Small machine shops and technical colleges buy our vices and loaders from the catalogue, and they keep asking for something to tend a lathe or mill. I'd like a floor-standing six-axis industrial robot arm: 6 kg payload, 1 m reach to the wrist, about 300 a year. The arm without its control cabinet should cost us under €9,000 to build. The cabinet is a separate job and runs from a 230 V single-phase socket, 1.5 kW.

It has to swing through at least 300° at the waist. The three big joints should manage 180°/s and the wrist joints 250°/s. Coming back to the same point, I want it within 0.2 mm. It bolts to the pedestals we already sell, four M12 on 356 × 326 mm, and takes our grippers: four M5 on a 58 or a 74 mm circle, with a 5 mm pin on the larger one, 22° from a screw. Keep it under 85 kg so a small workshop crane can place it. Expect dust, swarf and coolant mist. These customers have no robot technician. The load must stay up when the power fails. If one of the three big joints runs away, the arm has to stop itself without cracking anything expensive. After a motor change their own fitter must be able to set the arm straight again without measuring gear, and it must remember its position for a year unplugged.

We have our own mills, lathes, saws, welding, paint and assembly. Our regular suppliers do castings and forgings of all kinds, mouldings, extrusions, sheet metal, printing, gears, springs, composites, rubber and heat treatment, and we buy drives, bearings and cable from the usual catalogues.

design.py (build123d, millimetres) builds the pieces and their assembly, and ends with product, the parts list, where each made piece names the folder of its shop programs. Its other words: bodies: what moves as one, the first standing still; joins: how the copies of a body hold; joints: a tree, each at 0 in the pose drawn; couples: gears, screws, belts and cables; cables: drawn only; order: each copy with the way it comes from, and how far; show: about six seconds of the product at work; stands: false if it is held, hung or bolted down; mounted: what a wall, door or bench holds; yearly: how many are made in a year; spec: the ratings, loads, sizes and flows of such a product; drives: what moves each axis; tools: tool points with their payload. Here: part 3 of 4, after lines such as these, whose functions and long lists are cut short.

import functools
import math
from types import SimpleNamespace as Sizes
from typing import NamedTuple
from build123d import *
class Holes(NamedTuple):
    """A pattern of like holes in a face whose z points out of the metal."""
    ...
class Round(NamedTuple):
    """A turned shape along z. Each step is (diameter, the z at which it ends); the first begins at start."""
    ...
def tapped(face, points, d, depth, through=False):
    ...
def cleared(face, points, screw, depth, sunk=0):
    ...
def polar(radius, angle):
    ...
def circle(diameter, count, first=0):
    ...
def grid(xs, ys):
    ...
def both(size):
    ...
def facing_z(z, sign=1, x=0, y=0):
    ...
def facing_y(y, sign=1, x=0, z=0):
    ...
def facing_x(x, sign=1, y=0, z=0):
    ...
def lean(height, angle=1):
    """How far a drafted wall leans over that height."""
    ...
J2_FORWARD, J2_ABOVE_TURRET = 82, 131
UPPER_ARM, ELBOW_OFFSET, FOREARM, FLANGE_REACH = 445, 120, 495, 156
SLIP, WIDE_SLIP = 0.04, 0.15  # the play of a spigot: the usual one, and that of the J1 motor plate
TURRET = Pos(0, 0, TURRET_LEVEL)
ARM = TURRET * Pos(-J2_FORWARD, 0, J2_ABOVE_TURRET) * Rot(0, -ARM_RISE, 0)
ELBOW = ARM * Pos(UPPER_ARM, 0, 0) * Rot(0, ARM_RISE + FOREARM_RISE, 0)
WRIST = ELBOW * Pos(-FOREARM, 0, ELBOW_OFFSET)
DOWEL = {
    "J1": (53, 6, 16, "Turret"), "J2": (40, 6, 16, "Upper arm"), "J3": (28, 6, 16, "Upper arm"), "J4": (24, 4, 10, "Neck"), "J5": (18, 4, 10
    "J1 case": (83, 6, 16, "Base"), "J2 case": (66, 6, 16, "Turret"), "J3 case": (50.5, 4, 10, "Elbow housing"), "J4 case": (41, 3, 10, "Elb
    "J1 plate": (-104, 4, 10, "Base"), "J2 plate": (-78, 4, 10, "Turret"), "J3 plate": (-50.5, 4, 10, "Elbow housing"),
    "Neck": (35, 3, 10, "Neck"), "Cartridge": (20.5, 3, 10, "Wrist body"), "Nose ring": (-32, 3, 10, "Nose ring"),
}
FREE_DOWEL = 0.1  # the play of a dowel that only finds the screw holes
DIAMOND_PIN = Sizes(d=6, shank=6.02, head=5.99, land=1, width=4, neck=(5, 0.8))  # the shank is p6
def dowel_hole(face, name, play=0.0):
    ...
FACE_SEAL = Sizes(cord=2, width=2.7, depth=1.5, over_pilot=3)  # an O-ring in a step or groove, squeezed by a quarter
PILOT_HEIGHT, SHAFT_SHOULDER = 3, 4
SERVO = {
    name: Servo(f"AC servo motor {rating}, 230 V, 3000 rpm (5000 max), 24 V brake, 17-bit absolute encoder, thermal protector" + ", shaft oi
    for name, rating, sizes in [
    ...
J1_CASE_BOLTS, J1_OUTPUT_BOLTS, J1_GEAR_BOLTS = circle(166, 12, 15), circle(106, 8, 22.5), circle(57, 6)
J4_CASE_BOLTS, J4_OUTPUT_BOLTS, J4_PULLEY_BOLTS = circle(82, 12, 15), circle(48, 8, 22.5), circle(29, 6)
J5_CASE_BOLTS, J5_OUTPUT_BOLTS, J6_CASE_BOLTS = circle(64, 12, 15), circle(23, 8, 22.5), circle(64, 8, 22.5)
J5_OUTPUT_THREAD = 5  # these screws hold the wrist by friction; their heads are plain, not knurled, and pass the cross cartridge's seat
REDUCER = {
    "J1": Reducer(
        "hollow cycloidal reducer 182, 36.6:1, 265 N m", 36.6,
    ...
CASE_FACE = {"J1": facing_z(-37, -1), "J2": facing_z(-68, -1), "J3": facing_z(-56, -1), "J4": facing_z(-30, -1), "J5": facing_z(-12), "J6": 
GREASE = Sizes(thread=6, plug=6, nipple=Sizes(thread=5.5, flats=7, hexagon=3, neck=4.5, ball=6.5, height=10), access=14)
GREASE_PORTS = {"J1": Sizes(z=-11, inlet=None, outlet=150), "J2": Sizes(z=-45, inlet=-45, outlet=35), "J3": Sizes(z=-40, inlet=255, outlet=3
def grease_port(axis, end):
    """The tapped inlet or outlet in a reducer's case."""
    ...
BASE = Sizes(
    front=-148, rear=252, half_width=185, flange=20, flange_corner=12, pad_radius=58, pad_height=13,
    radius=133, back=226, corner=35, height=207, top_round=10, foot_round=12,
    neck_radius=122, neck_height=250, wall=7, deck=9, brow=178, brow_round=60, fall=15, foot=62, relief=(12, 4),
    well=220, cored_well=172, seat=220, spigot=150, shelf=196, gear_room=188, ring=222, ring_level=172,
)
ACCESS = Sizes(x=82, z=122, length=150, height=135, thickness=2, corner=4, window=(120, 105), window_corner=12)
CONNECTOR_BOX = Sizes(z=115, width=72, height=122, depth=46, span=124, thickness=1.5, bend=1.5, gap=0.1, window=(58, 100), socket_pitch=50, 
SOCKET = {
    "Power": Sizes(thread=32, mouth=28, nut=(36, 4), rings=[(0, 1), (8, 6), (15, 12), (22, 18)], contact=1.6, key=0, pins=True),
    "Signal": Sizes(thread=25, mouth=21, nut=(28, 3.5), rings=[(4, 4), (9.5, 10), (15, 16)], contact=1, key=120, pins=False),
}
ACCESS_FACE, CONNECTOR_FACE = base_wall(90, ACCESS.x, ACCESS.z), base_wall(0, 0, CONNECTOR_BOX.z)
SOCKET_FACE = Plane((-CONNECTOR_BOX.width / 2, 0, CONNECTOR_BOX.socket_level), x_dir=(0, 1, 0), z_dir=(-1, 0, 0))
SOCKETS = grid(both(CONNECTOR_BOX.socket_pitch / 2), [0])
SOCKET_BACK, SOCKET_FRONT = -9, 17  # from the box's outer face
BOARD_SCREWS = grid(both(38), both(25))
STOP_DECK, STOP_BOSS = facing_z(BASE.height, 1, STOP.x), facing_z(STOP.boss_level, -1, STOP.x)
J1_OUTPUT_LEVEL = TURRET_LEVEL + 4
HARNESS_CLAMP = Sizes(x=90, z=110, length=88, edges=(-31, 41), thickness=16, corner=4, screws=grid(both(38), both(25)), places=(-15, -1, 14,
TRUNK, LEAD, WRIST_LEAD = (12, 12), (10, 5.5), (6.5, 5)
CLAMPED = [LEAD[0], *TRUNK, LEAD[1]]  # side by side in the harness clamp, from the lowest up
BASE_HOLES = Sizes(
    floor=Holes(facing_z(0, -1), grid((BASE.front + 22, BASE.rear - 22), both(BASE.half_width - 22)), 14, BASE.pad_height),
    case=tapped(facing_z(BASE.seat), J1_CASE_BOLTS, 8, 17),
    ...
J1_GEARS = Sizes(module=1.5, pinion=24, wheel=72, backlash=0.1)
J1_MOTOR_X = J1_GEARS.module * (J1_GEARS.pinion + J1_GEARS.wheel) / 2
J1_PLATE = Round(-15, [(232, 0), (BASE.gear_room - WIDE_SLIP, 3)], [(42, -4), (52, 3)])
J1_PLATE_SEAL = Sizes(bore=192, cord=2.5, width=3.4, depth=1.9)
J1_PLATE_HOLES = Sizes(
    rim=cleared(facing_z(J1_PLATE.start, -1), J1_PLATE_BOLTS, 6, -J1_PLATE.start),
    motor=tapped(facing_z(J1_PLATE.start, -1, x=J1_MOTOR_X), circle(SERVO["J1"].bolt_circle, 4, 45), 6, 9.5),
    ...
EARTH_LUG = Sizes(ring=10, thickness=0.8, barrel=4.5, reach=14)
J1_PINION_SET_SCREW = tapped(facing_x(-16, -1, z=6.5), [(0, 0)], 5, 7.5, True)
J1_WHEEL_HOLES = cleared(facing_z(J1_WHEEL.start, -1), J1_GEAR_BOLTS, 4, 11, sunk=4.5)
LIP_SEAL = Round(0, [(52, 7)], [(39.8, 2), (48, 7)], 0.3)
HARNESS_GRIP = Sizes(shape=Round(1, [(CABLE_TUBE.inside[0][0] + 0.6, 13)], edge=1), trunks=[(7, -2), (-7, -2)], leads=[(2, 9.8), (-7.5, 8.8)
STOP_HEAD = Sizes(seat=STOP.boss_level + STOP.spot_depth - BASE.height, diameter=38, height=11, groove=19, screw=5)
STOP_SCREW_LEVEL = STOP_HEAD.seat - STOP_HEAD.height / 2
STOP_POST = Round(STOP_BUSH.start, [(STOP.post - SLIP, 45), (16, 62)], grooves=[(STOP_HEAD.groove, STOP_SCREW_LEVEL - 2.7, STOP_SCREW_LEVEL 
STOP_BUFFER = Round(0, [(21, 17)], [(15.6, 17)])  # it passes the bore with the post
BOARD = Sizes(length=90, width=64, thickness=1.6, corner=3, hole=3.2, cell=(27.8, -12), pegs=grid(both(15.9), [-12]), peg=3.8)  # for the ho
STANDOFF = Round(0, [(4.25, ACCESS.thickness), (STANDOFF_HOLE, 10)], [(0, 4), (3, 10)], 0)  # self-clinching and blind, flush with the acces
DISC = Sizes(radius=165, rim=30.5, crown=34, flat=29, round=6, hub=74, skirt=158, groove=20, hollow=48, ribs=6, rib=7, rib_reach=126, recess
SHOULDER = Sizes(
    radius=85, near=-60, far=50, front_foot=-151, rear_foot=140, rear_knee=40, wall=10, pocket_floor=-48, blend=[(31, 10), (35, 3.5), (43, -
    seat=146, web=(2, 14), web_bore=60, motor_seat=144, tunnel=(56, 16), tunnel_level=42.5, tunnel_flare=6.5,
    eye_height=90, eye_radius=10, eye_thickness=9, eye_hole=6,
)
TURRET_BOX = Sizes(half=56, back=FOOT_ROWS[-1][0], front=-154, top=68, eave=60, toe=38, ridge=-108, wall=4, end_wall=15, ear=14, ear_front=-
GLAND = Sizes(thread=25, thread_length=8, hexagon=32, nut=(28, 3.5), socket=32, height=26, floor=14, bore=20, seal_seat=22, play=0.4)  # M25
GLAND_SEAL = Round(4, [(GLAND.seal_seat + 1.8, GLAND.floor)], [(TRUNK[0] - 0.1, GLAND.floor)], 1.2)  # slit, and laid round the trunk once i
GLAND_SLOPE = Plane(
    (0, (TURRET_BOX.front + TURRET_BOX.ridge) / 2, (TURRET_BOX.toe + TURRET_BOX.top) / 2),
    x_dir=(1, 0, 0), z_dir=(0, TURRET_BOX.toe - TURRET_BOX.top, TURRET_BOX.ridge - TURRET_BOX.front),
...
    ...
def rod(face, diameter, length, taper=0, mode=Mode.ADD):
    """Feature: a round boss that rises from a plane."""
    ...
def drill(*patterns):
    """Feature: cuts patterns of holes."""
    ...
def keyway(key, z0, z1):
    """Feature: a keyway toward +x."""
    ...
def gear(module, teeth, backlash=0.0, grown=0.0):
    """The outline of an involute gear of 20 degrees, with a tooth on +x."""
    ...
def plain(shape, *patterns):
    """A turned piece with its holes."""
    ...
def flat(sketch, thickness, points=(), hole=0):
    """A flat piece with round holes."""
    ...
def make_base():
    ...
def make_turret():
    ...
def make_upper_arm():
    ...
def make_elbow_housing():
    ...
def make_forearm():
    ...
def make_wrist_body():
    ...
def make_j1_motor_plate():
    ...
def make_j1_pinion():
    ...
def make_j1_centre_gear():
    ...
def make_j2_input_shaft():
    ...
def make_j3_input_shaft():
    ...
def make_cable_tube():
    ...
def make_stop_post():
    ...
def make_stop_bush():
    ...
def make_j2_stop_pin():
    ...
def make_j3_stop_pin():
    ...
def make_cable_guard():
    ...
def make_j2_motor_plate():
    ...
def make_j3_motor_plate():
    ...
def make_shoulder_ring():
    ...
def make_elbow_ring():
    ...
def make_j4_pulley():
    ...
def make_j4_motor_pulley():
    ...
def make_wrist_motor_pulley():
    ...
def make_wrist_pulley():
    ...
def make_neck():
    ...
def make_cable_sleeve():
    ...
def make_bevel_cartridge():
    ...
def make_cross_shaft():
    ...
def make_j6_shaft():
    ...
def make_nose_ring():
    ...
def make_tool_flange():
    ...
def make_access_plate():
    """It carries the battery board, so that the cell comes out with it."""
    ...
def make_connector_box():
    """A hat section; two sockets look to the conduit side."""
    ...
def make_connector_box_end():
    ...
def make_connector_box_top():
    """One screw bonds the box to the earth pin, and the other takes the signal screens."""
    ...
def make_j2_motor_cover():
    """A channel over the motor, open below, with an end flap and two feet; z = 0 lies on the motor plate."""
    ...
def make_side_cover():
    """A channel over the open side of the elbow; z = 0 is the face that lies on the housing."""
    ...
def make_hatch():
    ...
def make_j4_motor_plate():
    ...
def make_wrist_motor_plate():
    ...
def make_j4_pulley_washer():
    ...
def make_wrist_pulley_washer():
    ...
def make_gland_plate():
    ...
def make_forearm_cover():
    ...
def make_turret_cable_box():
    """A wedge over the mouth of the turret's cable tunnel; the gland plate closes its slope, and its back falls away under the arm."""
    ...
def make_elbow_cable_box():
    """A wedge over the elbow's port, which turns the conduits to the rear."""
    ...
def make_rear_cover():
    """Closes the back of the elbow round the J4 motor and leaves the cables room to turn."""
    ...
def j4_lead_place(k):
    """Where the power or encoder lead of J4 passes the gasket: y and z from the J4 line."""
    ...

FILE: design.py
def make_motor_gasket():
    """At its free size. Knife slits, which are not drawn, open it for the motor and the leads"""
    g = MOTOR_GASKET
    near, far, low, high = (edge + k * g.squeeze for edge, k in zip(g.seat, (-1, 0.5, -1, 1)))
    with BuildSketch() as sketch:
        add(outline([(near, low, g.corner + g.squeeze), (far, low), (far, high), (near, high, g.corner + g.squeeze)]))
        add(offset(Pos(J4_MOTOR_Y, 0) * servo_section(SERVO["J4"]), -g.squeeze, mode=Mode.PRIVATE), mode=Mode.SUBTRACT)
        for k, d in enumerate(WRIST_LEAD):
            with Locations(j4_lead_place(k)):
                Circle(d / 2, mode=Mode.SUBTRACT)
    return flat(sketch.sketch, g.thickness)


def make_cable_bracket():
    """A foot with a ring for the grip, and a leg down to an eye in which the cable sleeve turns."""
    b, g = BRACKET, ELBOW_GRIP
    ring, eye = facing_x(b.back, 1, *g.at), facing_x(b.eye_from, -1)
    with BuildPart() as bracket:
        extrude(facing_x(b.back) * oblong(*b.foot, 3), HOUSING.ledge[1] - b.back)
        extrude(facing_x(b.back) * oblong(*b.leg, 2), b.eye_from - b.back)
        rod(ring, b.ring, -g.shape.end)
        rod(eye, b.eye, b.eye_from - b.eye_to)
        sink(ring, (g.seat, g.shape.end + 1))
        sink(eye, (CABLE_SLEEVE.outside[-1][0] + b.play, b.back - b.eye_from + 1))
        drill(BRACKET_HOLES)
    return bracket.part


def make_clamp_half():
    """Two halves hold the conduits fast, each by a rib in one of its corrugations; z = 0 is the parting face."""
    c = CLAMP
    (rib, width), seat, end = c.rib, CONDUIT / 2, c.width / 2
    side = [(rib / 2, width / 2), (seat, width / 2), (seat, end - c.mouth), (seat + c.mouth, end), (0, end)]
    section = outline(side + [(r, -y) for r, y in side[::-1]])
    with BuildPart() as half:
        extrude(centred((c.length, c.width), c.corner), c.height)
        for x in both(c.pitch / 2):
            revolve(Pos(x, 0) * section, Axis((x, 0, 0), (0, 1, 0)), mode=Mode.SUBTRACT)
        drill(CLAMP_HOLES)
    return half.part


def clamped_place(k):
    """Where a cable lies in the harness clamp: across it, and off the wall."""
    return HARNESS_CLAMP.places[k], CLAMPED[k] / 2 - HARNESS_CLAMP.squeeze / 2


def make_harness_clamp():
    """A saddle that presses the four cables of J1's twisting loop on the base's wall; z = 0 lies on the wall."""
    c = HARNESS_CLAMP
    with BuildPart() as saddle:
        extrude(oblong(*both(c.length / 2), *c.edges, c.corner), c.thickness)
        with BuildSketch(Plane.YZ):
            for k, d in enumerate(CLAMPED):
                with Locations((clamped_place(k)[0], 0)):
                    SlotOverall(2 * (d - c.squeeze), d, rotation=90)
        extrude(amount=c.length, both=True, mode=Mode.SUBTRACT)
        ends = saddle.edges().group_by(Axis.X)
        chamfer([edge for edge in ends[0] + ends[-1] if 0.1 < edge.center().Z < c.thickness - 1 and c.edges[0] + c.corner + 0.5 < edge.center().Y < c.edges[1] - c.corner - 0.5], c.mouth)
        drill(HARNESS_CLAMP_HOLES)
    return saddle.part


def make_battery_board():
    b, top = BOARD, facing_z(BOARD.thickness)
    with BuildPart() as board:
        extrude(centred((b.length, b.width), b.corner), b.thickness)
        drill(Holes(top, BOARD_SCREWS, b.hole, b.thickness), Holes(top, b.pegs, b.peg, b.thickness))
    return board.part


# ---------------------------------------------------------------- bought pieces

CAP_HEAD = {3: 5.5, 4: 7, 5: 8.5, 6: 10, 8: 13}
BUTTON_HEAD = {3: (5.7, 1.65), 4: (7.6, 2.2)}
HEX_KEY = {"ISO4762": {3: 2.5, 4: 3, 5: 4, 6: 5, 8: 6}, "ISO7380": {3: 2, 4: 2.5}, "ISO4026": {4: 2, 5: 2.5, 6: 3}}


@functools.cache
def make_screw(standard, d, length):
    if standard == "ISO4762":
        top, wide = d, CAP_HEAD[d] / 2
        head = [(wide, 0), (wide, 0.9 * d), (0.9 * wide, d)]
    elif standard == "ISO7380":
        wide, top = BUTTON_HEAD[d][0] / 2, BUTTON_HEAD[d][1]
        head = [(wide, 0), (wide, 0.15 * top), (0.9 * wide, 0.4 * top), (0.45 * wide, top)]
    else:
        top, head = 0, []
    with BuildPart() as screw:
        revolve(Plane.XZ * outline([(0, -length), (0.38 * d, -length), (d / 2, 0.12 * d - length), (d / 2, 0), *head, (0, top)]), Axis.Z)
        with BuildSketch(Plane.XY.offset(top)):
            RegularPolygon(HEX_KEY[standard][d] / 2, 6, major_radius=False)
        extrude(amount=-0.55 * (top or d), mode=Mode.SUBTRACT)
    return screw.part


def servo_section(servo):
    """A square with its corners fluted for the flange screws."""
    half, flute = servo.square / 2, servo.bolt_circle / math.sqrt(8) - CAP_HEAD[servo.screw] / 2 - 1
    corner = [(half, flute, 1), (flute, flute, CAP_HEAD[servo.screw] / 2), (flute, half, 1)]
    return outline([(sx * x, sy * y, r) for sx, sy in ((1, 1), (-1, 1), (-1, -1), (1, -1)) for x, y, r in corner[:: sx * sy]])


def servo_inside(servo):
    """Sizes inside a servo, and the z at which its stator, brake and encoder end"""
    stator, brake, encoder = servo.lengths
    journal = servo.shaft + 3
    return Sizes(journal=journal, bearing=journal + 0.2 * servo.square, race=0.12 * servo.square, core=0.5 * servo.square, disc=0.6 * servo.square,
                 front=PILOT_HEIGHT - servo.oil_seal[1] if servo.oil_seal else 0,
                 stator=-stator, brake=-stator - brake, encoder=-stator - brake - encoder)


def servo_plug(servo, power):
    """The middle of the power or encoder plug, and its size; both stand on the +x side."""
    s, size = servo_inside(servo), (0.1 * servo.square + 5, 0.2 * servo.square + 3, 0.15 * servo.square + 7)
    z = (s.stator + s.brake) / 2 if power else (s.brake + s.encoder) / 2
    return Vector(servo.square / 2 + size[0] / 2, (0.12 if power else -0.12) * servo.square, z), size


def plug_on(servo, power):
    """Feature: a keyed plug in its socket."""
    middle, size = servo_plug(servo, power)
    with Locations(middle):
        Box(*size)
    with Locations(middle - Vector(size[0] / 2 - 1, 0, 0)):
        Box(2.5, size[1] + 2, size[2] + 2)
    with Locations(middle + Vector(size[0] / 2, 0, 0)):
        Box(1.5, 2, 0.6 * size[2])


def make_servo_stator(servo):
    s = servo_inside(servo)
    with BuildPart() as stator:
        extrude(centred((servo.square,) * 2, 0.08 * servo.square), -servo.flange)
        extrude(servo_section(servo), s.stator)
        turn(Round(0, [(servo.pilot - SLIP, PILOT_HEIGHT)], edge=0.3))
        bore = [(s.journal + 0.1, s.stator + 1), (s.bearing, s.stator + 1 + s.race), (s.core + 1, s.front - s.race), (s.bearing, s.front), (servo.oil_seal[0] if servo.oil_seal else s.journal + 0.1, PILOT_HEIGHT)]
        turn(Round(s.stator, bore, edge=0), Mode.SUBTRACT)
        drill(cleared(facing_z(0), circle(servo.bolt_circle, 4, 45), servo.screw, servo.flange))
    return stator.part


def make_servo_bearing(servo):
    s = servo_inside(servo)
    return plain(Round(0, [(s.bearing, s.race)], [(s.journal + 0.05, s.race)], 0.3))


def make_servo_oil_seal(servo):
    s, outside = servo_inside(servo), servo.oil_seal[0]
    return plain(Round(s.front, [(outside, PILOT_HEIGHT)], [(s.journal - 0.2, s.front + 2), (outside - 4, PILOT_HEIGHT)], 0.3))


def make_servo_brake(servo):
    s = servo_inside(servo)
    with BuildPart() as brake:
        extrude(Plane.XY.offset(s.stator) * servo_section(servo), s.brake - s.stator)
        turn(Round(s.brake, [(s.journal + 1, s.stator - 7.2), (s.disc + 1, s.stator - 3.8), (s.journal + 1, s.stator)], edge=0), Mode.SUBTRACT)
        plug_on(servo, True)
    return brake.part


def make_servo_encoder(servo):
    s = servo_inside(servo)
    with BuildPart() as encoder:
        extrude(Plane.XY.offset(s.brake) * servo_section(servo), s.encoder - s.brake)
        chamfer(encoder.edges().group_by(Axis.Z)[0], 0.8)
        rod(facing_z(s.brake, -1), s.disc + 2, s.brake - s.encoder - 3, mode=Mode.SUBTRACT)
        plug_on(servo, False)
    return encoder.part


def shaft_key(key, shaft, z0, z1):
    """Feature: the parallel key that comes in a bought shaft, toward +x."""
    with BuildSketch(facing_x(shaft / 2 - 1, z=(z0 + z1) / 2)) as top:
        SlotOverall(z1 - z0, key[0] - SLIP, rotation=90)
    extrude(top.sketch, key[1] - 0.2 - shaft / 2 + 1)


def end_thread(shape_end, d):
    return tapped(facing_z(shape_end), [(0, 0)], d, 2.6 * d, True)


def make_servo_rotor(servo):
    """Shaft, magnet core, brake disc and code disc."""
    s = servo_inside(servo)
    steps = [(s.disc, s.brake - 7), (s.journal, s.stator - 7), (s.disc, s.stator - 4), (s.journal, s.stator + s.race + 2), (s.core, s.front - s.race - 1), (s.journal, SHAFT_SHOULDER), (servo.shaft - SLIP / 2, servo.shaft_length)]
    with BuildPart() as rotor:
        turn(Round(s.brake - 8, steps, edge=0.3))
        shaft_key(servo.key, servo.shaft, SHAFT_SHOULDER + 3, servo.shaft_length - KEY_END)
        drill(end_thread(servo.shaft_length, servo.end_screw))
    return rotor.part


def grease_ports(axis):
    return [grease_port(axis, end) for end in ("inlet", "outlet") if axis in GREASE_PORTS and getattr(GREASE_PORTS[axis], end) is not None]


def make_reducer_case(axis):
    dowels = [dowel_hole(CASE_FACE[axis], f"{axis} case", FREE_DOWEL)] + [dowel_hole(REDUCER[axis].case_holes.face, "Nose ring", FREE_DOWEL)] * (axis == "J6")
    return plain(REDUCER[axis].case, *(holes._replace(through=True) for holes in [REDUCER[axis].case_holes, *dowels]), *grease_ports(axis))


def make_reducer_bearing(axis):
    return plain(REDUCER[axis].bearing)


def make_reducer_output(axis):
    return plain(REDUCER[axis].output, REDUCER[axis].output_holes._replace(through=True), dowel_hole(facing_z(0), axis, 0.03)._replace(through=True))


INPUT_THREADS = {
    "J1": tapped(facing_z(REDUCER["J1"].drive.start, -1), J1_GEAR_BOLTS, 4, 12, True),
    "J4": tapped(facing_z(REDUCER["J4"].drive.start, -1), J4_PULLEY_BOLTS, 3, 8, True),
    "J5": tapped(facing_z(REDUCER["J5"].drive.start, -1), [(0, 0)], 3, 8, True),
}


def make_reducer_input(axis):
    shape, key = REDUCER[axis].drive, SERVO["Wrist"].key
    with BuildPart() as drive:
        turn(shape)
        if axis in INPUT_THREADS:
            drill(INPUT_THREADS[axis])
        if axis in SPLINE_MODULE:
            socket = gear(SPLINE_MODULE[axis], SPLINE_TEETH, grown=0.2)
            extrude(Plane.XY.offset(shape.inside[0][1] - 1) * socket, 19, mode=Mode.SUBTRACT)
        if axis == "J5":
            shaft_key(key, SERVO["Wrist"].shaft, shape.start + 1.5, shape.start + 1.5 + KEY.length)
        if axis == "J6":
            keyway(key, shape.start, shape.end)
    return drive.part


def make_belt(teeth, centres):  # without its teeth
    """The belt's back and tension cords, from the driven pulley at the origin to the motor's at +x."""
    with BuildSketch() as band:
        for grown, mode in ((BELTS.back, Mode.ADD), (0, Mode.SUBTRACT)):
            large, small = over_teeth(teeth) / 2 + grown, over_teeth(TEETH.motor) / 2 + grown
            wrap = math.degrees(math.acos((large - small) / centres))
            (ax, ay), (bx, by) = polar(large, wrap), polar(small, wrap)
            with BuildLine():
                ThreePointArc((ax, ay), (-large, 0), (ax, -ay))
                Line((ax, -ay), (centres + bx, -by))
                ThreePointArc((centres + bx, -by), (centres + small, 0), (centres + bx, by))
                Line((centres + bx, by), (ax, ay))
            make_face(mode=mode)
    with BuildPart() as belt:
        extrude(band.sketch, BELTS.width)
    return belt.part


def make_mitre_gear():
    """The cone's apex is the origin; a tooth lies toward +x."""
    m, slant = MITRE, math.sqrt(0.5)
    pitch = m.module * m.teeth / 2
    cone = pitch / slant
    toe = 1 - m.face / cone
    heel = lambda height, f=1: (f * (pitch + height * slant), f * (pitch - height * slant))

    def half_gap(height):
        roll = math.acos(min(cone * math.cos(math.radians(20)) / (cone + height), 1))
        involute = math.tan(roll) - roll - math.tan(math.radians(20)) + math.radians(20)
        return (cone + height) * ((math.pi * m.module / 2 + m.backlash) / 2 / cone + involute)

    flank = [(half_gap(h * m.module), h * m.module) for h in (-1.25, -0.4, 0.3, 1.3)]
    section = flank + [(-u, h) for u, h in flank[::-1]]
    gap = Solid.make_loft([Wire.make_polygon([(heel(h, f)[0], f * u, heel(h, f)[1]) for u, h in section]) for f in (toe - 0.1, 1.1)], True)
    with BuildPart() as wheel:
        low = -2.4 * m.module
        blank = [(m.bore / 2, heel(low, toe)[1]), heel(low, toe), heel(m.module, toe), heel(m.module), (m.hub / 2, 2 * pitch - m.hub / 2), (m.hub / 2, m.back), (m.bore / 2, m.back)]
        revolve(Plane.XZ * outline(blank), Axis.Z)
        add([gap.rotate(Axis.Z, 360 * (k + 0.5) / m.teeth) for k in range(m.teeth)], mode=Mode.SUBTRACT)
        drill(MITRE_THREAD)
    return wheel.part


def make_bearing_ring(size, inner):
    """Where the balls alone hold the outer ring, they are a band on the inner one"""
    w, play = size.width, 0 if inner else 0.05
    race = [(size.split + 2 * play, w / 4 - play), (size.balls + 2 * play, 3 * w / 4 + play)] if size is FORK_BEARING else []
    race += [(size.split + 2 * play, w)]
    return plain(Round(0, race, [(size.bore, w)], 0.3) if inner else Round(0, [(size.outside, w)], race, 0.3))


def make_o_ring(bore, cord):
    with BuildPart() as ring:
        Torus((bore + cord) / 2, cord / 2)
    return ring.part


def make_key():
    with BuildPart() as key:
        with BuildSketch():
            SlotOverall(KEY.length - SLIP, KEY.width - SLIP / 2, rotation=90)
        extrude(amount=KEY.width)
    return key.part


def make_e_clip():
    c = E_CLIP
    with BuildPart() as clip:
        turn(Round(0, [(c.outside, c.thickness)], [(c.groove, c.thickness)], 0))
        extrude(oblong(0, c.outside, *both(c.mouth / 2)), c.thickness, mode=Mode.SUBTRACT)
    return clip.part


def make_grease_plug():
    """A taper plug, drawn parallel"""
    return make_screw("ISO4026", GREASE.thread, GREASE.plug)


def make_grease_nipple():
    """The thread lies below z = 0."""
    n = GREASE.nipple
    with BuildPart() as nipple:
        with BuildSketch():
            RegularPolygon(n.flats / 2, 6, major_radius=False)
        extrude(amount=n.hexagon)
        turn(Round(-n.thread, [(GREASE.thread, 1), (n.neck, n.height - 4), (n.ball, n.height)], edge=1))
        rod(facing_z(-n.thread), 2.5, n.thread + n.hexagon, mode=Mode.SUBTRACT)
    return nipple.part


def make_earth_lug():
    e = EARTH_LUG
    with BuildPart() as lug:
        rod(facing_z(0), e.ring, e.thickness)
        extrude(oblong(0, e.reach, *both(e.barrel / 2)), e.thickness)
        rod(facing_x(e.reach / 2, z=e.barrel / 2 + 0.2), e.barrel, e.reach / 2)
        drill(cleared(facing_z(e.thickness), [(0, 0)], 5, e.thickness))
    return lug.part


def make_dowel(d, length):
    """The head of a diamond pin is its lower half, with the lands toward y."""
    p = DIAMOND_PIN
    if d != p.d:
        return plain(Round(0, [(d, length)], edge=0.1 * d))
    with BuildPart() as pin:
        turn(Round(0, [(p.head, length / 2 - p.neck[1]), (p.neck[0], length / 2), (p.shank, length)], edge=0.1 * d))
        for side in (1, -1):
            relief = [(p.width / 2, 0), (p.land / 2, d / 2), (d, d / 2), (d, -d / 2), (p.land / 2, -d / 2)]
            extrude(outline([(side * x, y) for x, y in relief]), length / 2, mode=Mode.SUBTRACT)
    return pin.part


def make_end_buffer(stop):
    return plain(Round(stop.proud - stop.tip[1], [(stop.buffer, stop.proud)], [(stop.tip[0] - END_PIN.squeeze, stop.proud)]))


def make_gland():
    """Conduit fitting: an M25 x 1.5 thread below z = 0, a hexagon, a seat for the cable's seal, and the socket for the conduit."""
    g = GLAND
    with BuildPart() as gland:
        with BuildSketch():
            RegularPolygon(g.hexagon / 2, 6, major_radius=False, rotation=30)
        extrude(amount=4)
        turn(Round(-g.thread_length, [(g.thread, 4), (g.socket, g.height - 4), (g.socket + 1, g.height)], edge=0.6))
        turn(Round(-g.thread_length, [(g.bore, GLAND_SEAL.start), (g.seal_seat, g.floor), (CONDUIT + 0.4, g.height)], edge=0), Mode.SUBTRACT)
    return gland.part


def make_socket(socket):
    """A panel socket with a key in its mouth, and pins or an insert with female contacts; the panel's outer face is z = 0."""
    contacts, wall, panel = [point for ring in socket.rings for point in circle(*ring, first=15)], socket.mouth / 2, CONNECTOR_BOX.thickness
    with BuildPart() as shell:
        turn(Round(SOCKET_BACK, [(socket.thread, -panel - 3), (socket.thread + 5, -panel), (socket.thread, SOCKET_FRONT)], [(0, 5), (socket.mouth, SOCKET_FRONT)]))
        extrude(Plane.XY.offset(5).rotated((0, 0, socket.key)) * oblong(wall - 1.2, wall + 1, *both(1)), 10)
        if not socket.pins:
            rod(facing_z(5), socket.mouth - 3.5, 8)
        with Locations(Plane.XY.offset(5)), Locations(*contacts):
            Cylinder(socket.contact / 2, 8, align=BELOW, mode=Mode.ADD if socket.pins else Mode.SUBTRACT)
    return shell.part


def make_lock_nut(thread, flats, height, turned=30):
    with BuildPart() as nut:
        with BuildSketch():
            RegularPolygon(flats / 2, 6, major_radius=False, rotation=turned)
            Circle(thread / 2, mode=Mode.SUBTRACT)
        extrude(amount=height)
    return nut.part


def grip(shape, places, cables):
    """A rubber plug that pinches each cable in a hole of its own. The slit to each hole is not drawn"""
    return plain(shape, *(Holes(facing_z(shape.end), [at], d - HARNESS_GRIP.squeeze, shape.end - shape.start) for at, d in zip(places, cables)))


def make_cable_grip():
    return grip(CABLE_GRIP.shape, CABLE_GRIP.holes, WRIST_LEAD + WRIST_LEAD[::-1])


def make_elbow_grip():
    return grip(ELBOW_GRIP.shape, ELBOW_GRIP.holes, WRIST_LEAD[::-1] + WRIST_LEAD)


def make_harness_grip():
    return grip(HARNESS_GRIP.shape, HARNESS_GRIP.trunks + HARNESS_GRIP.leads, TRUNK + LEAD)


def make_grommet():
    return grip(GROMMET.shape, GROMMET.holes, WRIST_LEAD)


def make_plug_block():
    """The block with its two ears and its sixteen plugs."""
    p = PLUG_BLOCK
    with BuildPart() as block:
        extrude(centred(p.size[:2], p.corner), p.size[2])
        for x, y in p.screws:
            extrude(oblong(0, x + p.corner, y - p.corner, y + p.corner, 3), p.ear)
        with Locations(Plane.XY.offset(p.size[2])), Locations(*grid(p.columns, p.rows)):
            Box(*p.plug, align=BELOW)
        drill(PLUG_BLOCK_HOLES)
    return block.part


def make_earth_stud():
    s = EARTH_STUD
    with BuildPart() as stud:
        rod(facing_z(0), s.thread, s.length)
        chamfer(stud.edges().sort_by(Axis.Z)[-1], 0.12 * s.thread)
    return stud.part


def make_earth_nut():
    return make_lock_nut(EARTH_STUD.thread, *EARTH_STUD.nut, turned=0)


# ---------------------------------------------------------------- where things sit

WORLD = Location()


def on(frame, face, turned=0):
    return frame * face.location * Rot(0, 0, turned)


def over(frame, holes, height=0):
    """A place for each hole of a pattern: that far above its mouth, or on the floor of its counterbore."""
    sunk = holes.counterbore[1] if holes.counterbore else 0
    return [on(frame, holes.face) * Pos(x, y, height - sunk) for x, y in holes.points]


def lifted(frame, z):
    return frame * Pos(0, 0, z)


SHOULDER_AXIS = TURRET * Pos(-J2_FORWARD, 0, J2_ABOVE_TURRET)
J4_LINE = ELBOW * Pos(0, 0, ELBOW_OFFSET)
MESH = 180 / MITRE.teeth  # half a tooth
CROSS_AXIS, NOSE_AXIS = on(WRIST, facing_y(0, -1)), on(WRIST, facing_x(0, -1))
MOTOR = {
    "J1": Pos(J1_MOTOR_X, 0, BASE.ring_level + J1_PLATE.start),
    "J2": on(SHOULDER_AXIS, facing_y(SHOULDER.far + J2_PLATE.end, -1), -90),
    "J3": on(ELBOW, facing_y(HOUSING.j3_web[1] + J3_PLATE.end, -1), 90),
    "J4": on(J4_LINE, facing_x(HOUSING.ledge[1] + J4_PLATE.thickness, -1, J4_MOTOR_Y), -90),
    "J5": on(WRIST, facing_y(FORK.ledge[1], 1, J5_MOTOR_X)),
    "J6": on(WRIST, facing_y(-FORK.ledge[1], -1, J6_MOTOR_X)),
}
MOTOR_TYPE = {axis: SERVO.get(axis, SERVO["Wrist"]) for axis in MOTOR}
ROTOR = {**MOTOR, "J1": MOTOR["J1"] * Rot(0, 0, 180 / J1_GEARS.pinion)}
SHOULDER_OF = {axis: lifted(ROTOR[axis], SHAFT_SHOULDER) for axis in MOTOR}
SHAFT_END = {axis: lifted(ROTOR[axis], MOTOR_TYPE[axis].shaft_length) for axis in MOTOR}
CASE = {
    "J1": Pos(0, 0, J1_OUTPUT_LEVEL),
    "J2": on(SHOULDER_AXIS, facing_y(BEAM.output, -1)),
    "J3": on(ELBOW, facing_y(BEAM.output, -1)),
    "J4": on(J4_LINE, facing_x(J4_OUTPUT_X, -1)),
    "J5": on(WRIST, facing_y(BLOCK.j5_output, -1)),
    "J6": on(WRIST, facing_x(J6_OUTPUT_X, -1)),
}
OUTPUT = {**CASE, "J2": on(ARM, facing_y(BEAM.output, -1)), "J3": on(ARM, facing_y(BEAM.output, -1, UPPER_ARM)), "J4": CASE["J4"] * Rot(0, 0, 180)}
INPUT = {**CASE, "J2": CASE["J2"] * Rot(0, 0, -90), "J3": CASE["J3"] * Rot(0, 0, 90), "J6": CASE["J6"] * Rot(0, 0, MESH)}
AT = Sizes(
    access=ACCESS_FACE.location,
    connector_box=CONNECTOR_FACE.location,
    board=on(WORLD, ACCESS_FACE) * Pos(0, 0, ACCESS.thickness - STANDOFF.end) * Rot(0, 180, 0),
    stop=STOP_DECK.location,
    harness_clamp=on(WORLD, BASE_HOLES.clamp.face) * Pos(0, 0, -BASE.wall) * Rot(0, 180, 0),
    j1_plate=Pos(0, 0, BASE.ring_level),
    wheel=lifted(CASE["J1"], REDUCER["J1"].drive.start),
    guard=lifted(TURRET, DISC.crown),
    j2_plate=on(SHOULDER_AXIS, facing_y(SHOULDER.far)),
    motor_cover=on(SHOULDER_AXIS, facing_y(SHOULDER.far + J2_PLATE.end), 180),
    gland_plate=on(TURRET, GLAND_SLOPE),
    shoulder_ring=on(ARM, facing_y(BEAM.ring_seat, -1)),
    elbow_ring=on(ARM, facing_y(BEAM.ring_seat, -1, UPPER_ARM)),
    clamp=on(ARM, facing_y(BEAM.clamp_seat - CLAMP.height, -1, BEAM.clamp_x), 90),
    j3_plate=on(ELBOW, facing_y(HOUSING.j3_web[1])),
    j4_plate=on(J4_LINE, facing_x(HOUSING.ledge[1], 1, J4_MOTOR_Y)),
    j4_pulley=lifted(CASE["J4"], REDUCER["J4"].drive.start) * Rot(0, 180, 0),
    plug_block=on(J4_LINE, facing_x(HOUSING.room_front, 1, PLUG_BLOCK.y)),
    grommet=on(J4_LINE, facing_z(-HOUSING.half + lean(HOUSING.drop[1]), -1, *HOUSING.drop)),
    elbow_grip=on(J4_LINE, facing_x(BRACKET.back - ELBOW_GRIP.shape.end, 1, *ELBOW_GRIP.at)),
    gasket=on(J4_LINE, facing_x(HOUSING.rear + REAR_COVER.depth - REAR_COVER.wall - MOTOR_GASKET.thickness)),
    rear_cover=on(J4_LINE, facing_x(HOUSING.rear)),
    side_cover=on(J4_LINE, facing_y(HOUSING.far)),
    neck=on(WRIST, facing_x(FORK.rear)),
    covers=[on(WRIST, facing_y(side * FORK.side, side)) for side in (1, -1)],
    hatches=[on(WRIST, facing_z(side * HATCH.seat, side, HATCH.x)) for side in (1, -1)],
    wrist_pulleys=[on(WRIST, facing_y(side * CARTRIDGE.end, side)) for side in (1, -1)],
    bevels=[CROSS_AXIS, NOSE_AXIS * Rot(0, 0, MESH)],
    nose_ring=lifted(NOSE_AXIS, -BLOCK.front),
)
BOX_TOP_AT, BOX_END_AT = (on(AT.connector_box, facing_y(y, -1)) for y in (CONNECTOR_BOX.height / 2, CONNECTOR_BOX.thickness - CONNECTOR_BOX.height / 2))
EARTH_STUD_AT = on(AT.side_cover, facing_z(SIDE_COVER.thickness, -1, *EARTH_STUD.at), -90)
EARTH_AT = [over(AT.j1_plate, J1_PLATE_HOLES.earth)[0], *(at * Rot(0, 0, turned) for at, turned in zip(over(ELBOW, ELBOW_HOLES.earth), (180, -90)))]  # lugs on the J1 motor plate and the elbow
BOND_AT = [*(on(BOX_TOP_AT, facing_z(CONNECTOR_BOX.thickness, 1, *at), 90) for at in CONNECTOR_BOX.earths[::-1]), lifted(EARTH_STUD_AT, SIDE_COVER.thickness)]  # and under nuts, on the box and the side cover
SOCKET_AT = [on(AT.connector_box, SOCKET_FACE) * Pos(*point) for point in SOCKETS]  # power, signal
GLAND_AT = [*over(AT.gland_plate, GLAND_PLATE_HOLES.glands), *over(J4_LINE, ELBOW_BOX_HOLES)]
BELT_PLAY = 0.75  # between a belt and its pulley's flange
BELT_AT = {
    "J4": lifted(AT.j4_pulley, J4_PULLEY.outside[1][1] + BELT_PLAY),
    "J5": lifted(AT.wrist_pulleys[0], WRIST_PULLEY.outside[1][1] + BELT_PLAY),
    "J6": lifted(AT.wrist_pulleys[1], WRIST_PULLEY.outside[1][1] + BELT_PLAY),
}
WRIST_WASHER_AT = [lifted(SHOULDER_OF[axis], WRIST_MOTOR_PULLEY.end) for axis in ("J5", "J6")] + [lifted(at, WRIST_PULLEY.end) for at in AT.wrist_pulleys]
J4_WASHER_AT = lifted(SHOULDER_OF["J4"], J4_MOTOR_PULLEY.end)
GEAR_BEARING_AT, END_BEARING_AT, BEVEL_SEAL_AT = (
    [lifted(axis, z) for axis in (CROSS_AXIS, NOSE_AXIS)] for z in (CARTRIDGE.start, END_BEARING_START, CARTRIDGE.inside[1][1] - BEVEL_SEAL.end))
END_WASHER_AT = lifted(NOSE_AXIS, J6_HUB[1])
FORK_BEARING_AT = lifted(CROSS_AXIS, CARTRIDGE.outside[2][1] - FORK_BEARING.width)
KEY_PLACES = [on(axis, facing_x(KEY.seat, z=KEY_AT[name])) for axis, name in zip(AT.bevels, ("cross", "J6"))]
JOINT_FACE = {
    **{axis: [OUTPUT[axis]] for axis in REDUCER}, **{f"{axis} case": [on(CASE[axis], CASE_FACE[axis])] for axis in REDUCER},
    "J1 plate": [AT.j1_plate], "J2 plate": [AT.j2_plate], "J3 plate": [AT.j3_plate], "Neck": [AT.neck],
    "Cartridge": [lifted(axis, BLOCK.half) for axis in (CROSS_AXIS, NOSE_AXIS)], "Nose ring": [lifted(AT.nose_ring, NOSE_RING.inside[0][1])],
}
DOWEL_AT = {name: [face * Pos(at, 0, -length / 2) for face in JOINT_FACE[name]] for name, (at, _, length, _) in DOWEL.items()}
END_STOP_AT = {axis: [on(ARM, facing_y(BEAM.face, 1, x, z)) for x, z in stop.points] for axis, stop in END_STOPS.items()}
J1_INLET, J1_DRAIN = over(AT.j1_plate, J1_PLATE_HOLES.grease)

NIPPLE_AT = [J1_INLET, *(on(CASE[axis], grease_port(axis, "inlet").face) for axis in ("J2", "J3"))]
GREASE_PLUG_AT = [J1_DRAIN, *(lifted(on(CASE[axis], grease_port(axis, "outlet").face), -0.5) for axis in GREASE_PORTS), *over(WRIST, BLOCK_HOLES.top, -1), *over(WRIST, BLOCK_HOLES.bottom, -1)]
FITTING_NUT_AT = over(AT.gland_plate, GLAND_PLATE_HOLES.glands, -GLAND_PLATE.thickness - GLAND.nut[1]) + over(J4_LINE, ELBOW_BOX_HOLES, -ELBOW_BOX.face_wall - GLAND.nut[1])


def motor_screws(axis):
    servo = MOTOR_TYPE[axis]
    return over(MOTOR[axis], cleared(facing_z(-servo.flange, -1), circle(servo.bolt_circle, 4, 45), servo.screw, 0))


def motor_bearings(*axes):
    inside = {axis: servo_inside(MOTOR_TYPE[axis]) for axis in axes}
    return [lifted(MOTOR[axis], z) for axis, s in inside.items() for z in (s.front - s.race, s.stator + 1)]


# Cap screws are class 10.9. Every screw but those of covers and earth is set with medium thread locker, which also seals those that enter grease.
# The connector box, the cable boxes, the elbow's rear and side covers, the hatches and the forearm covers are bedded in liquid sealant; the output faces of J1 and J5 in anaerobic flange sealant, so that metal bears on metal.
# Every earth lug and both sockets lie on metal that is masked from the coat
CAP, BUTTON, GRUB = "ISO4762", "ISO7380", "ISO4026"
SCREWS = {  # name: standard, diameter, length, places
    "J1 case screw": (CAP, 8, 35, over(CASE["J1"], REDUCER["J1"].case_holes)),
    "J1 output screw": (CAP, 8, 60, over(OUTPUT["J1"], REDUCER["J1"].output_holes)),
    "Centre gear screw": (CAP, 4, 16, over(AT.wheel, J1_WHEEL_HOLES)),
    "J1 plate screw": (CAP, 6, 25, over(AT.j1_plate, J1_PLATE_HOLES.rim)),
    "J1 motor screw": (CAP, 6, 16, motor_screws("J1")),
    "Pinion set screw": (GRUB, 5, 6, [on(SHOULDER_OF["J1"], facing_x(-(SERVO["J1"].shaft - SLIP / 2) / 2 - 6, -1, z=J1_PINION_SET_SCREW.face.origin.Z))]),
    "Stop set screw": (GRUB, STOP_HEAD.screw, 10, [on(AT.stop, facing_y(STOP_HEAD.groove / 2 + 10, z=STOP_SCREW_LEVEL))]),
    "Harness clamp screw": (BUTTON, 3, 12, over(WORLD, BASE_HOLES.clamp)),
    "Blanking screw": (BUTTON, 4, 6, over(WORLD, BASE_HOLES.spare)),
    "Earth screw": (CAP, 5, 8, [lifted(at, EARTH_LUG.thickness) for at in EARTH_AT]),
    "Box earth screw": (CAP, 5, 10, [on(BOX_TOP_AT, facing_z(0, -1, *at)) for at in CONNECTOR_BOX.earths[::-1]]),
    "Access plate screw": (BUTTON, 4, 8, over(WORLD, BASE_HOLES.access, ACCESS.thickness)),
    "Connector box screw": (BUTTON, 4, 8, over(WORLD, BASE_HOLES.connector, CONNECTOR_BOX.thickness)),
    "Board screw": (CAP, 3, 6, [AT.board * Pos(x, y, BOARD.thickness) for x, y in BOARD_SCREWS]),
    "Guard screw": (BUTTON, 4, 10, over(AT.guard, GUARD_HOLES)),
    "J2 case screw": (CAP, 6, 20, over(TURRET, TURRET_HOLES.case)),
    "J2 plate screw": (CAP, 5, 20, over(AT.j2_plate, J2_PLATE_HOLES.rim)),
    "J2 motor screw": (CAP, 6, 16, motor_screws("J2")),
    "Motor cover screw": (BUTTON, 4, 8, over(AT.j2_plate, J2_PLATE_HOLES.cover, MOTOR_COVER.thickness)),
    "J2 shaft screw": (CAP, 5, 55, [lifted(SHAFT_END["J2"], INPUT_SHAFT["J2"].end)]),
    "Turret box screw": (CAP, 5, 14, over(TURRET, TURRET_HOLES.box, TURRET_BOX.ear_thickness)),
    "Gland plate screw": (CAP, 4, 12, over(AT.gland_plate, GLAND_PLATE_HOLES.rim)),
    "Shoulder ring screw": (CAP, 5, 40, over(AT.shoulder_ring, SHOULDER_RING_HOLES)),
    "Elbow ring screw": (CAP, 4, 40, over(AT.elbow_ring, ELBOW_RING_HOLES)),
    "Clamp screw": (CAP, 5, 45, over(AT.clamp, CLAMP_HOLES)),
    "J3 case screw": (CAP, 5, 30, over(AT.j3_plate, J3_PLATE_HOLES.rim)),
    "J3 motor screw": (CAP, 5, 16, motor_screws("J3")),
    "J3 shaft screw": (CAP, 4, 35, [lifted(SHAFT_END["J3"], INPUT_SHAFT["J3"].end)]),
    "J4 case screw": (CAP, 3, 30, over(CASE["J4"], REDUCER["J4"].case_holes)),
    "J4 pulley screw": (CAP, 3, 12, over(AT.j4_pulley, J4_PULLEY_HOLES)),
    "J4 motor screw": (CAP, 5, 12, motor_screws("J4")),
    "J4 plate screw": (CAP, 5, 16, over(ELBOW, ELBOW_HOLES.j4_plate, J4_PLATE.thickness)),
    "J4 end screw": (BUTTON, 4, 10, [lifted(J4_WASHER_AT, PULLEY_WASHER.thickness)]),
    "Plug block screw": (CAP, 3, 10, over(AT.plug_block, PLUG_BLOCK_HOLES)),
    "Bracket screw": (CAP, 3, 16, over(J4_LINE, BRACKET_HOLES)),
    "Rear cover screw": (CAP, 4, 20, over(AT.rear_cover, REAR_COVER_HOLES)),
    "Side cover screw": (BUTTON, 4, 8, over(ELBOW, ELBOW_HOLES.side, SIDE_COVER.thickness)),
    "Black cover screw": (BUTTON, 4, 8, over(ELBOW, ELBOW_HOLES.side_rear, SIDE_COVER.thickness)),
    "Elbow box screw": (CAP, 4, 12, over(ELBOW, ELBOW_HOLES.box, ELBOW_BOX.foot)),
    "J4 output screw": (CAP, 4, 16, over(AT.neck, cleared(facing_z(NECK.inside[0][1], -1), J4_OUTPUT_BOLTS, 4, 0))),
    "Neck screw": (CAP, 4, 20, over(WRIST, cleared(facing_x(FORK.room[1], -1), NECK_BOLTS, 4, 0))),
    "J5 case screw": (CAP, 3, 20, over(CASE["J5"], REDUCER["J5"].case_holes)),
    "J5 output screw": (CAP, J5_OUTPUT_THREAD, 20, over(WRIST, cleared(facing_y(BLOCK.j5_wall, -1), J5_OUTPUT_BOLTS, J5_OUTPUT_THREAD, 0))),
    "Wrist motor screw": (CAP, 3, 8, motor_screws("J5") + motor_screws("J6")),
    "Wrist plate screw": (CAP, 4, 12, over(WRIST, FORK_HOLES.j5_plate, WRIST_PLATE.thickness) + over(WRIST, FORK_HOLES.j6_plate, WRIST_PLATE.thickness)),
    "Wrist end screw": (BUTTON, 3, 8, [lifted(at, PULLEY_WASHER.thickness) for at in WRIST_WASHER_AT]),
    "Cover screw": (BUTTON, 3, 8, [at for cover in AT.covers for at in over(cover, COVER_HOLES)]),
    "Hatch screw": (BUTTON, 3, 6, [hatch * Pos(x, y, HATCH.thickness) for hatch in AT.hatches for x, y in HATCH.screws]),
    "Cartridge screw": (CAP, 4, 25, over(CROSS_AXIS, CARTRIDGE_HOLES) + over(NOSE_AXIS, CARTRIDGE_HOLES)),
    "Mitre set screw": (GRUB, 4, 5, [on(at, facing_x(MITRE.bore / 2 - SHAFT_FLAT.depth + 5, z=MITRE.set_screw)) for at in AT.bevels]),
    "J6 case screw": (CAP, 3, 25, over(AT.nose_ring, NOSE_RING_HOLES.case)),
    "J6 end screw": (BUTTON, 3, 8, [lifted(END_WASHER_AT, END_WASHER.end)]),
    "Flange screw": (CAP, 3, 25, over(OUTPUT["J6"], FLANGE_HOLES.output)),
}
SEALS = {"J1 plate seal": (J1_PLATE_SEAL.bore, J1_PLATE_SEAL.cord), "J2 plate seal": (55, 2.5), "J3 plate seal": (45, 2.5), "Cartridge seal": (28, 2)}
FACE_SEALS = {  # name: bore, and the face that lies on the ring, its z pointing into the step or groove
    "J1 case seal": (BASE.spigot, facing_z(BASE.seat, -1).location),
    "J2 case seal": (SHOULDER.web_bore, on(SHOULDER_AXIS, facing_y(SHOULDER.web[0]))),
    "J3 case seal": (HOUSING.j3_bore, on(ELBOW, facing_y(HOUSING.j3_web[0]))),
    "J6 output seal": (REDUCER["J6"].output.inside[1][0] + 1, on(OUTPUT["J6"], facing_z(0, -1))),
    **{f"{axis} motor seal": (SERVO[axis].pilot + FACE_SEAL.over_pilot, MOTOR[axis]) for axis in ("J1", "J2", "J3")},
}
SEALS.update({name: (bore, FACE_SEAL.cord) for name, (bore, _) in FACE_SEALS.items()})


def copies(piece, places):
    return [piece.moved(place) for place in places]


def face_seal(name):
    return lifted(FACE_SEALS[name][1], FACE_SEAL.depth / 2) * make_o_ring(*SEALS[name])


def groove_seal(name, frame, shape):
    return lifted(frame, sum(shape.grooves[0][1:]) / 2) * make_o_ring(*SEALS[name])


def dowels(name):
    return copies(make_dowel(*DOWEL[name][1:3]), DOWEL_AT[name])


def screws(name):
    return copies(make_screw(*SCREWS[name][:3]), SCREWS[name][3])


if __name__ == "__main__":
    assembly = Compound(children=[
        WORLD * make_base(),  # Base-1
        AT.access * make_access_plate(),  # Access plate-1
        AT.connector_box * make_connector_box(),  # Connector box-1
        BOX_END_AT * make_connector_box_end(),  # Connector box end-1
        BOX_TOP_AT * make_connector_box_top(),  # Connector box top-1
        SOCKET_AT[0] * make_socket(SOCKET["Power"]),  # Power socket-1
        SOCKET_AT[1] * make_socket(SOCKET["Signal"]),  # Signal socket-1
        SOCKET_AT[0] * make_lock_nut(SOCKET["Power"].thread, *SOCKET["Power"].nut),  # Power socket nut-1
        SOCKET_AT[1] * make_lock_nut(SOCKET["Signal"].thread, *SOCKET["Signal"].nut),  # Signal socket nut-1
        AT.harness_clamp * make_harness_clamp(),  # Harness clamp-1
        *copies(plain(SMALL_INSERT), over(AT.harness_clamp, HARNESS_CLAMP_HOLES)),  # Small insert
        *screws("Harness clamp screw"),  # Harness clamp screw
        *screws("Blanking screw"),  # Blanking screw
        AT.board * make_battery_board(),  # Battery board-1
        *copies(plain(STANDOFF), [AT.board * Pos(x, y, -STANDOFF.end) for x, y in BOARD_SCREWS]),  # Standoff
        AT.stop * make_stop_post(),  # Stop post-1
        lifted(AT.stop, STOP_POST.outside[0][1]) * plain(STOP_BUFFER),  # Stop buffer-1
        AT.stop * make_stop_bush(),  # Stop bush-1
        *screws("Stop set screw"),  # Stop set screw
        CASE["J1"] * make_reducer_case("J1"),  # J1 reducer case-1
        CASE["J1"] * make_reducer_bearing("J1"),  # J1 reducer bearing-1
        OUTPUT["J1"] * make_reducer_output("J1"),  # J1 reducer output-1
        INPUT["J1"] * make_reducer_input("J1"),  # J1 reducer input-1
        *dowels("J1"),  # J1 dowel
        *dowels("J1 case"),  # J1 case dowel
        *dowels("J1 plate"),  # J1 plate dowel
        MOTOR["J1"] * make_servo_stator(SERVO["J1"]),  # J1 motor stator-1
        MOTOR["J1"] * make_servo_brake(SERVO["J1"]),  # J1 motor brake-1
        MOTOR["J1"] * make_servo_encoder(SERVO["J1"]),  # J1 motor encoder-1
        MOTOR["J1"] * make_servo_oil_seal(SERVO["J1"]),  # J1 motor oil seal-1
        ROTOR["J1"] * make_servo_rotor(SERVO["J1"]),  # J1 motor rotor-1
        *copies(make_servo_bearing(SERVO["J1"]), motor_bearings("J1")),  # J1 motor bearing
        AT.wheel * make_j1_centre_gear(),  # J1 centre gear-1
        SHOULDER_OF["J1"] * make_j1_pinion(),  # J1 pinion-1
        AT.j1_plate * make_j1_motor_plate(),  # J1 motor plate-1
        lifted(AT.j1_plate, -J1_PLATE_SEAL.depth / 2) * make_o_ring(*SEALS["J1 plate seal"]),  # J1 plate seal-1
        face_seal("J1 case seal"),  # J1 case seal-1
        face_seal("J1 motor seal"),  # J1 motor seal-1
        lifted(AT.j1_plate, J1_PLATE.inside[0][1]) * plain(LIP_SEAL),  # Lip seal-1
        *screws("J1 case screw"),  # J1 case screw
        *screws("J1 output screw"),  # J1 output screw
        *screws("Centre gear screw"),  # Centre gear screw
        *screws("J1 plate screw"),  # J1 plate screw
        *screws("J1 motor screw"),  # J1 motor screw
        *screws("Pinion set screw"),  # Pinion set screw
        *copies(make_grease_nipple(), NIPPLE_AT),  # Grease nipple
        *copies(make_grease_plug(), GREASE_PLUG_AT),  # Grease plug
        *copies(make_earth_lug(), EARTH_AT + BOND_AT),  # Earth lug
        *copies(make_earth_nut(), [lifted(at, EARTH_LUG.thickness) for at in BOND_AT]),  # Earth nut
        *screws("Box earth screw"),  # Box earth screw
        *screws("Earth screw"),  # Earth screw
        *screws("Access plate screw"),  # Access plate screw
        *screws("Connector box screw"),  # Connector box screw
        *screws("Board screw"),  # Board screw
        TURRET * make_turret(),  # Turret-1
        TURRET * make_cable_tube(),  # Cable tube-1
        TURRET * make_harness_grip(),  # Harness grip-1
        AT.guard * make_cable_guard(),  # Cable guard-1
        TURRET * make_turret_cable_box(),  # Turret cable box-1
        *copies(plain(INSERT), over(TURRET, TURRET_BOX_HOLES)),  # Insert
        AT.gland_plate * make_gland_plate(),  # Gland plate-1
        *copies(make_gland(), GLAND_AT),  # Conduit fitting
        *copies(plain(GLAND_SEAL), GLAND_AT),  # Fitting seal
        CASE["J2"] * make_reducer_case("J2"),  # J2 reducer case-1
        CASE["J2"] * make_reducer_bearing("J2"),  # J2 reducer bearing-1
        OUTPUT["J2"] * make_reducer_output("J2"),  # J2 reducer output-1
        INPUT["J2"] * make_reducer_input("J2"),  # J2 reducer input-1
        *dowels("J2"),  # J2 dowel
        *dowels("J2 case"),  # J2 case dowel
        *dowels("J2 plate"),  # J2 plate dowel
        MOTOR["J2"] * make_servo_stator(SERVO["J2"]),  # J2 motor stator-1
        MOTOR["J2"] * make_servo_brake(SERVO["J2"]),  # J2 motor brake-1
        MOTOR["J2"] * make_servo_encoder(SERVO["J2"]),  # J2 motor encoder-1
        MOTOR["J2"] * make_servo_oil_seal(SERVO["J2"]),  # J2 motor oil seal-1
        ROTOR["J2"] * make_servo_rotor(SERVO["J2"]),  # J2 motor rotor-1
        *copies(make_servo_bearing(SERVO["J2"]), motor_bearings("J2")),  # J2 motor bearing
        SHAFT_END["J2"] * make_j2_input_shaft(),  # J2 input shaft-1
        AT.j2_plate * make_j2_motor_plate(),  # J2 motor plate-1
        groove_seal("J2 plate seal", AT.j2_plate, J2_PLATE),  # J2 plate seal-1
        face_seal("J2 case seal"),  # J2 case seal-1
        face_seal("J2 motor seal"),  # J2 motor seal-1
        AT.motor_cover * make_j2_motor_cover(),  # J2 motor cover-1
        *screws("Motor cover screw"),  # Motor cover screw
        *screws("Guard screw"),  # Guard screw
        *screws("J2 case screw"),  # J2 case screw
        *screws("J2 plate screw"),  # J2 plate screw
        *screws("J2 motor screw"),  # J2 motor screw
        *screws("J2 shaft screw"),  # J2 shaft screw
        *screws("Turret box screw"),  # Turret box screw
        *screws("Gland plate screw"),  # Gland plate screw
        ARM * make_upper_arm(),  # Upper arm-1
        AT.shoulder_ring * make_shoulder_ring(),  # Shoulder ring-1
        AT.elbow_ring * make_elbow_ring(),  # Elbow ring-1
        *copies(make_j2_stop_pin(), END_STOP_AT["J2"]),  # J2 stop pin
        *copies(make_j3_stop_pin(), END_STOP_AT["J3"]),  # J3 stop pin
        *copies(make_end_buffer(END_STOPS["J2"]), END_STOP_AT["J2"]),  # J2 stop buffer
        *copies(make_end_buffer(END_STOPS["J3"]), END_STOP_AT["J3"]),  # J3 stop buffer
        *copies(make_clamp_half(), [AT.clamp * Rot(180, 0, 0), AT.clamp]),  # Clamp half
        *screws("Shoulder ring screw"),  # Shoulder ring screw
        *screws("Elbow ring screw"),  # Elbow ring screw
        *screws("Clamp screw"),  # Clamp screw
        ELBOW * make_elbow_housing(),  # Elbow housing-1
        CASE["J3"] * make_reducer_case("J3"),  # J3 reducer case-1
        CASE["J3"] * make_reducer_bearing("J3"),  # J3 reducer bearing-1
        OUTPUT["J3"] * make_reducer_output("J3"),  # J3 reducer output-1
        INPUT["J3"] * make_reducer_input("J3"),  # J3 reducer input-1
        *dowels("J3"),  # J3 dowel
        *dowels("J3 case"),  # J3 case dowel
        *dowels("J3 plate"),  # J3 plate dowel
        MOTOR["J3"] * make_servo_stator(SERVO["J3"]),  # J3 motor stator-1
        MOTOR["J3"] * make_servo_brake(SERVO["J3"]),  # J3 motor brake-1
        MOTOR["J3"] * make_servo_encoder(SERVO["J3"]),  # J3 motor encoder-1
        MOTOR["J3"] * make_servo_oil_seal(SERVO["J3"]),  # J3 motor oil seal-1
        ROTOR["J3"] * make_servo_rotor(SERVO["J3"]),  # J3 motor rotor-1
        *copies(make_servo_bearing(SERVO["J3"]), motor_bearings("J3")),  # J3 motor bearing
        SHAFT_END["J3"] * make_j3_input_shaft(),  # J3 input shaft-1
        AT.j3_plate * make_j3_motor_plate(),  # J3 motor plate-1
        groove_seal("J3 plate seal", AT.j3_plate, J3_PLATE),  # J3 plate seal-1
        face_seal("J3 case seal"),  # J3 case seal-1
        face_seal("J3 motor seal"),  # J3 motor seal-1
        CASE["J4"] * make_reducer_case("J4"),  # J4 reducer case-1
        CASE["J4"] * make_reducer_bearing("J4"),  # J4 reducer bearing-1
        OUTPUT["J4"] * make_reducer_output("J4"),  # J4 reducer output-1
        INPUT["J4"] * make_reducer_input("J4"),  # J4 reducer input-1
        *dowels("J4"),  # J4 dowel
        *dowels("J4 case"),  # J4 case dowel
        MOTOR["J4"] * make_servo_stator(SERVO["J4"]),  # J4 motor stator-1
        MOTOR["J4"] * make_servo_brake(SERVO["J4"]),  # J4 motor brake-1
        MOTOR["J4"] * make_servo_encoder(SERVO["J4"]),  # J4 motor encoder-1
        ROTOR["J4"] * make_servo_rotor(SERVO["J4"]),  # J4 motor rotor-1
        *copies(make_servo_bearing(SERVO["J4"]), motor_bearings("J4")),  # J4 motor bearing
        AT.j4_plate * make_j4_motor_plate(),  # J4 motor plate-1
        AT.j4_pulley * make_j4_pulley(),  # J4 pulley-1
        SHOULDER_OF["J4"] * make_j4_motor_pulley(),  # J4 motor pulley-1
        J4_WASHER_AT * make_j4_pulley_washer(),  # J4 pulley washer-1
        BELT_AT["J4"] * make_belt(TEETH.J4, J4_MOTOR_Y),  # J4 belt-1
        AT.plug_block * make_plug_block(),  # Plug block-1
        AT.grommet * make_grommet(),  # Grommet-1
        J4_LINE * make_cable_bracket(),  # Cable bracket-1
        AT.elbow_grip * make_elbow_grip(),  # Elbow grip-1
        *screws("Bracket screw"),  # Bracket screw
        AT.gasket * make_motor_gasket(),  # Motor gasket-1
        EARTH_STUD_AT * make_earth_stud(),  # Earth stud-1
        AT.rear_cover * make_rear_cover(),  # Rear cover-1
        AT.side_cover * make_side_cover(),  # Side cover-1
        J4_LINE * make_elbow_cable_box(),  # Elbow cable box-1
        *copies(make_lock_nut(GLAND.thread, *GLAND.nut), FITTING_NUT_AT),  # Fitting nut
        *screws("J3 case screw"),  # J3 case screw
        *screws("J3 motor screw"),  # J3 motor screw
        *screws("J3 shaft screw"),  # J3 shaft screw
        *screws("J4 case screw"),  # J4 case screw
        *screws("J4 pulley screw"),  # J4 pulley screw
        *screws("J4 motor screw"),  # J4 motor screw
        *screws("J4 plate screw"),  # J4 plate screw
        *screws("J4 end screw"),  # J4 end screw
        *screws("Plug block screw"),  # Plug block screw
        *screws("Rear cover screw"),  # Rear cover screw
        *screws("Side cover screw"),  # Side cover screw
        *screws("Black cover screw"),  # Black cover screw
        *screws("Elbow box screw"),  # Elbow box screw
        AT.neck * make_neck(),  # Neck-1
        AT.neck * make_cable_sleeve(),  # Cable sleeve-1
        AT.neck * make_cable_grip(),  # Cable grip-1
        *dowels("Neck"),  # Neck dowel
        WRIST * make_forearm(),  # Forearm-1
        *copies(make_forearm_cover(), AT.covers),  # Forearm cover
        *copies(make_hatch(), AT.hatches),  # Hatch
        *copies(plain(HOLE_PLUG), over(WRIST, FORK_HOLES.driver)),  # Hole plug
        CASE["J5"] * make_reducer_case("J5"),  # J5 reducer case-1
        CASE["J5"] * make_reducer_bearing("J5"),  # J5 reducer bearing-1
        OUTPUT["J5"] * make_reducer_output("J5"),  # J5 reducer output-1
        INPUT["J5"] * make_reducer_input("J5"),  # J5 reducer input-1
        *dowels("J5"),  # J5 dowel
        *dowels("J5 case"),  # J5 case dowel
        *copies(make_servo_stator(SERVO["Wrist"]), [MOTOR["J5"], MOTOR["J6"]]),  # Wrist motor stator
        *copies(make_servo_brake(SERVO["Wrist"]), [MOTOR["J5"], MOTOR["J6"]]),  # Wrist motor brake
        *copies(make_servo_encoder(SERVO["Wrist"]), [MOTOR["J5"], MOTOR["J6"]]),  # Wrist motor encoder
        *copies(make_servo_rotor(SERVO["Wrist"]), [ROTOR["J5"], ROTOR["J6"]]),  # Wrist motor rotor
        *copies(make_servo_bearing(SERVO["Wrist"]), motor_bearings("J5", "J6")),  # Wrist motor bearing

        *copies(make_wrist_motor_plate(), [MOTOR["J5"], MOTOR["J6"]]),  # Wrist motor plate
        *copies(make_wrist_motor_pulley(), [SHOULDER_OF["J5"], SHOULDER_OF["J6"]]),  # Wrist motor pulley
        *copies(make_wrist_pulley(), AT.wrist_pulleys),  # Wrist pulley
        *copies(make_wrist_pulley_washer(), WRIST_WASHER_AT),  # Wrist pulley washer
        BELT_AT["J5"] * make_belt(TEETH.wrist, J5_MOTOR_X),  # J5 belt-1
        BELT_AT["J6"] * make_belt(TEETH.wrist, J6_MOTOR_X),  # J6 belt-1
        FORK_BEARING_AT * make_bearing_ring(FORK_BEARING, False),  # Fork bearing outer ring-1
        FORK_BEARING_AT * make_bearing_ring(FORK_BEARING, True),  # Fork bearing inner ring-1
        *screws("J4 output screw"),  # J4 output screw
        *screws("Neck screw"),  # Neck screw
        *screws("J5 case screw"),  # J5 case screw
        *screws("Wrist motor screw"),  # Wrist motor screw
        *screws("Wrist plate screw"),  # Wrist plate screw
        *screws("Wrist end screw"),  # Wrist end screw
        *screws("Cover screw"),  # Cover screw
        *screws("Hatch screw"),  # Hatch screw
        WRIST * make_wrist_body(),  # Wrist body-1
        *copies(make_bevel_cartridge(), [CROSS_AXIS, NOSE_AXIS]),  # Bevel cartridge
        *[groove_seal("Cartridge seal", axis, CARTRIDGE) for axis in (CROSS_AXIS, NOSE_AXIS)],  # Cartridge seal
        *copies(plain(BEVEL_SEAL), BEVEL_SEAL_AT),  # Bevel shaft seal
        *copies(make_bearing_ring(GEAR_BEARING, False), GEAR_BEARING_AT),  # Gear bearing outer ring
        *copies(make_bearing_ring(GEAR_BEARING, True), GEAR_BEARING_AT),  # Gear bearing inner ring
        *copies(make_bearing_ring(END_BEARING, False), END_BEARING_AT),  # End bearing outer ring
        *copies(make_bearing_ring(END_BEARING, True), END_BEARING_AT),  # End bearing inner ring
        AT.bevels[0] * make_cross_shaft(),  # Cross shaft-1
        AT.bevels[1] * make_j6_shaft(),  # J6 shaft-1
        *copies(make_mitre_gear(), AT.bevels),  # Mitre gear
        *copies(make_key(), KEY_PLACES),  # Key
        lifted(AT.bevels[1], CARTRIDGE.end) * make_e_clip(),  # E-clip-1
        CASE["J6"] * make_reducer_case("J6"),  # J6 reducer case-1
        CASE["J6"] * make_reducer_bearing("J6"),  # J6 reducer bearing-1
        OUTPUT["J6"] * make_reducer_output("J6"),  # J6 reducer output-1
        INPUT["J6"] * make_reducer_input("J6"),  # J6 reducer input-1
        *dowels("J6"),  # J6 dowel
        *dowels("J6 case"),  # J6 case dowel
        *dowels("Nose ring"),  # Nose ring dowel
        *dowels("Cartridge"),  # Cartridge dowel
        AT.nose_ring * make_nose_ring(),  # Nose ring-1
        END_WASHER_AT * plain(END_WASHER),  # J6 end washer-1
        *screws("J6 end screw"),  # J6 end screw
        face_seal("J6 output seal"),  # J6 output seal-1
        OUTPUT["J6"] * make_tool_flange(),  # Tool flange-1
        *screws("J5 output screw"),  # J5 output screw
        *screws("Cartridge screw"),  # Cartridge screw
        *screws("Mitre set screw"),  # Mitre set screw
        *screws("J6 case screw"),  # J6 case screw
        *screws("Flange screw"),  # Flange screw
    ])

# ---------------------------------------------------------------- the product

ORANGE, GREY, BLACK = "#c8472f paint", "#2a3033 paint", "black paint"
# The castings are A356-T6; the temper has no step of its own
CAST, BAR, GEAR_STEEL = "aluminium A356", "aluminium 6061-T6", "case-hardening steel 16MnCr5"
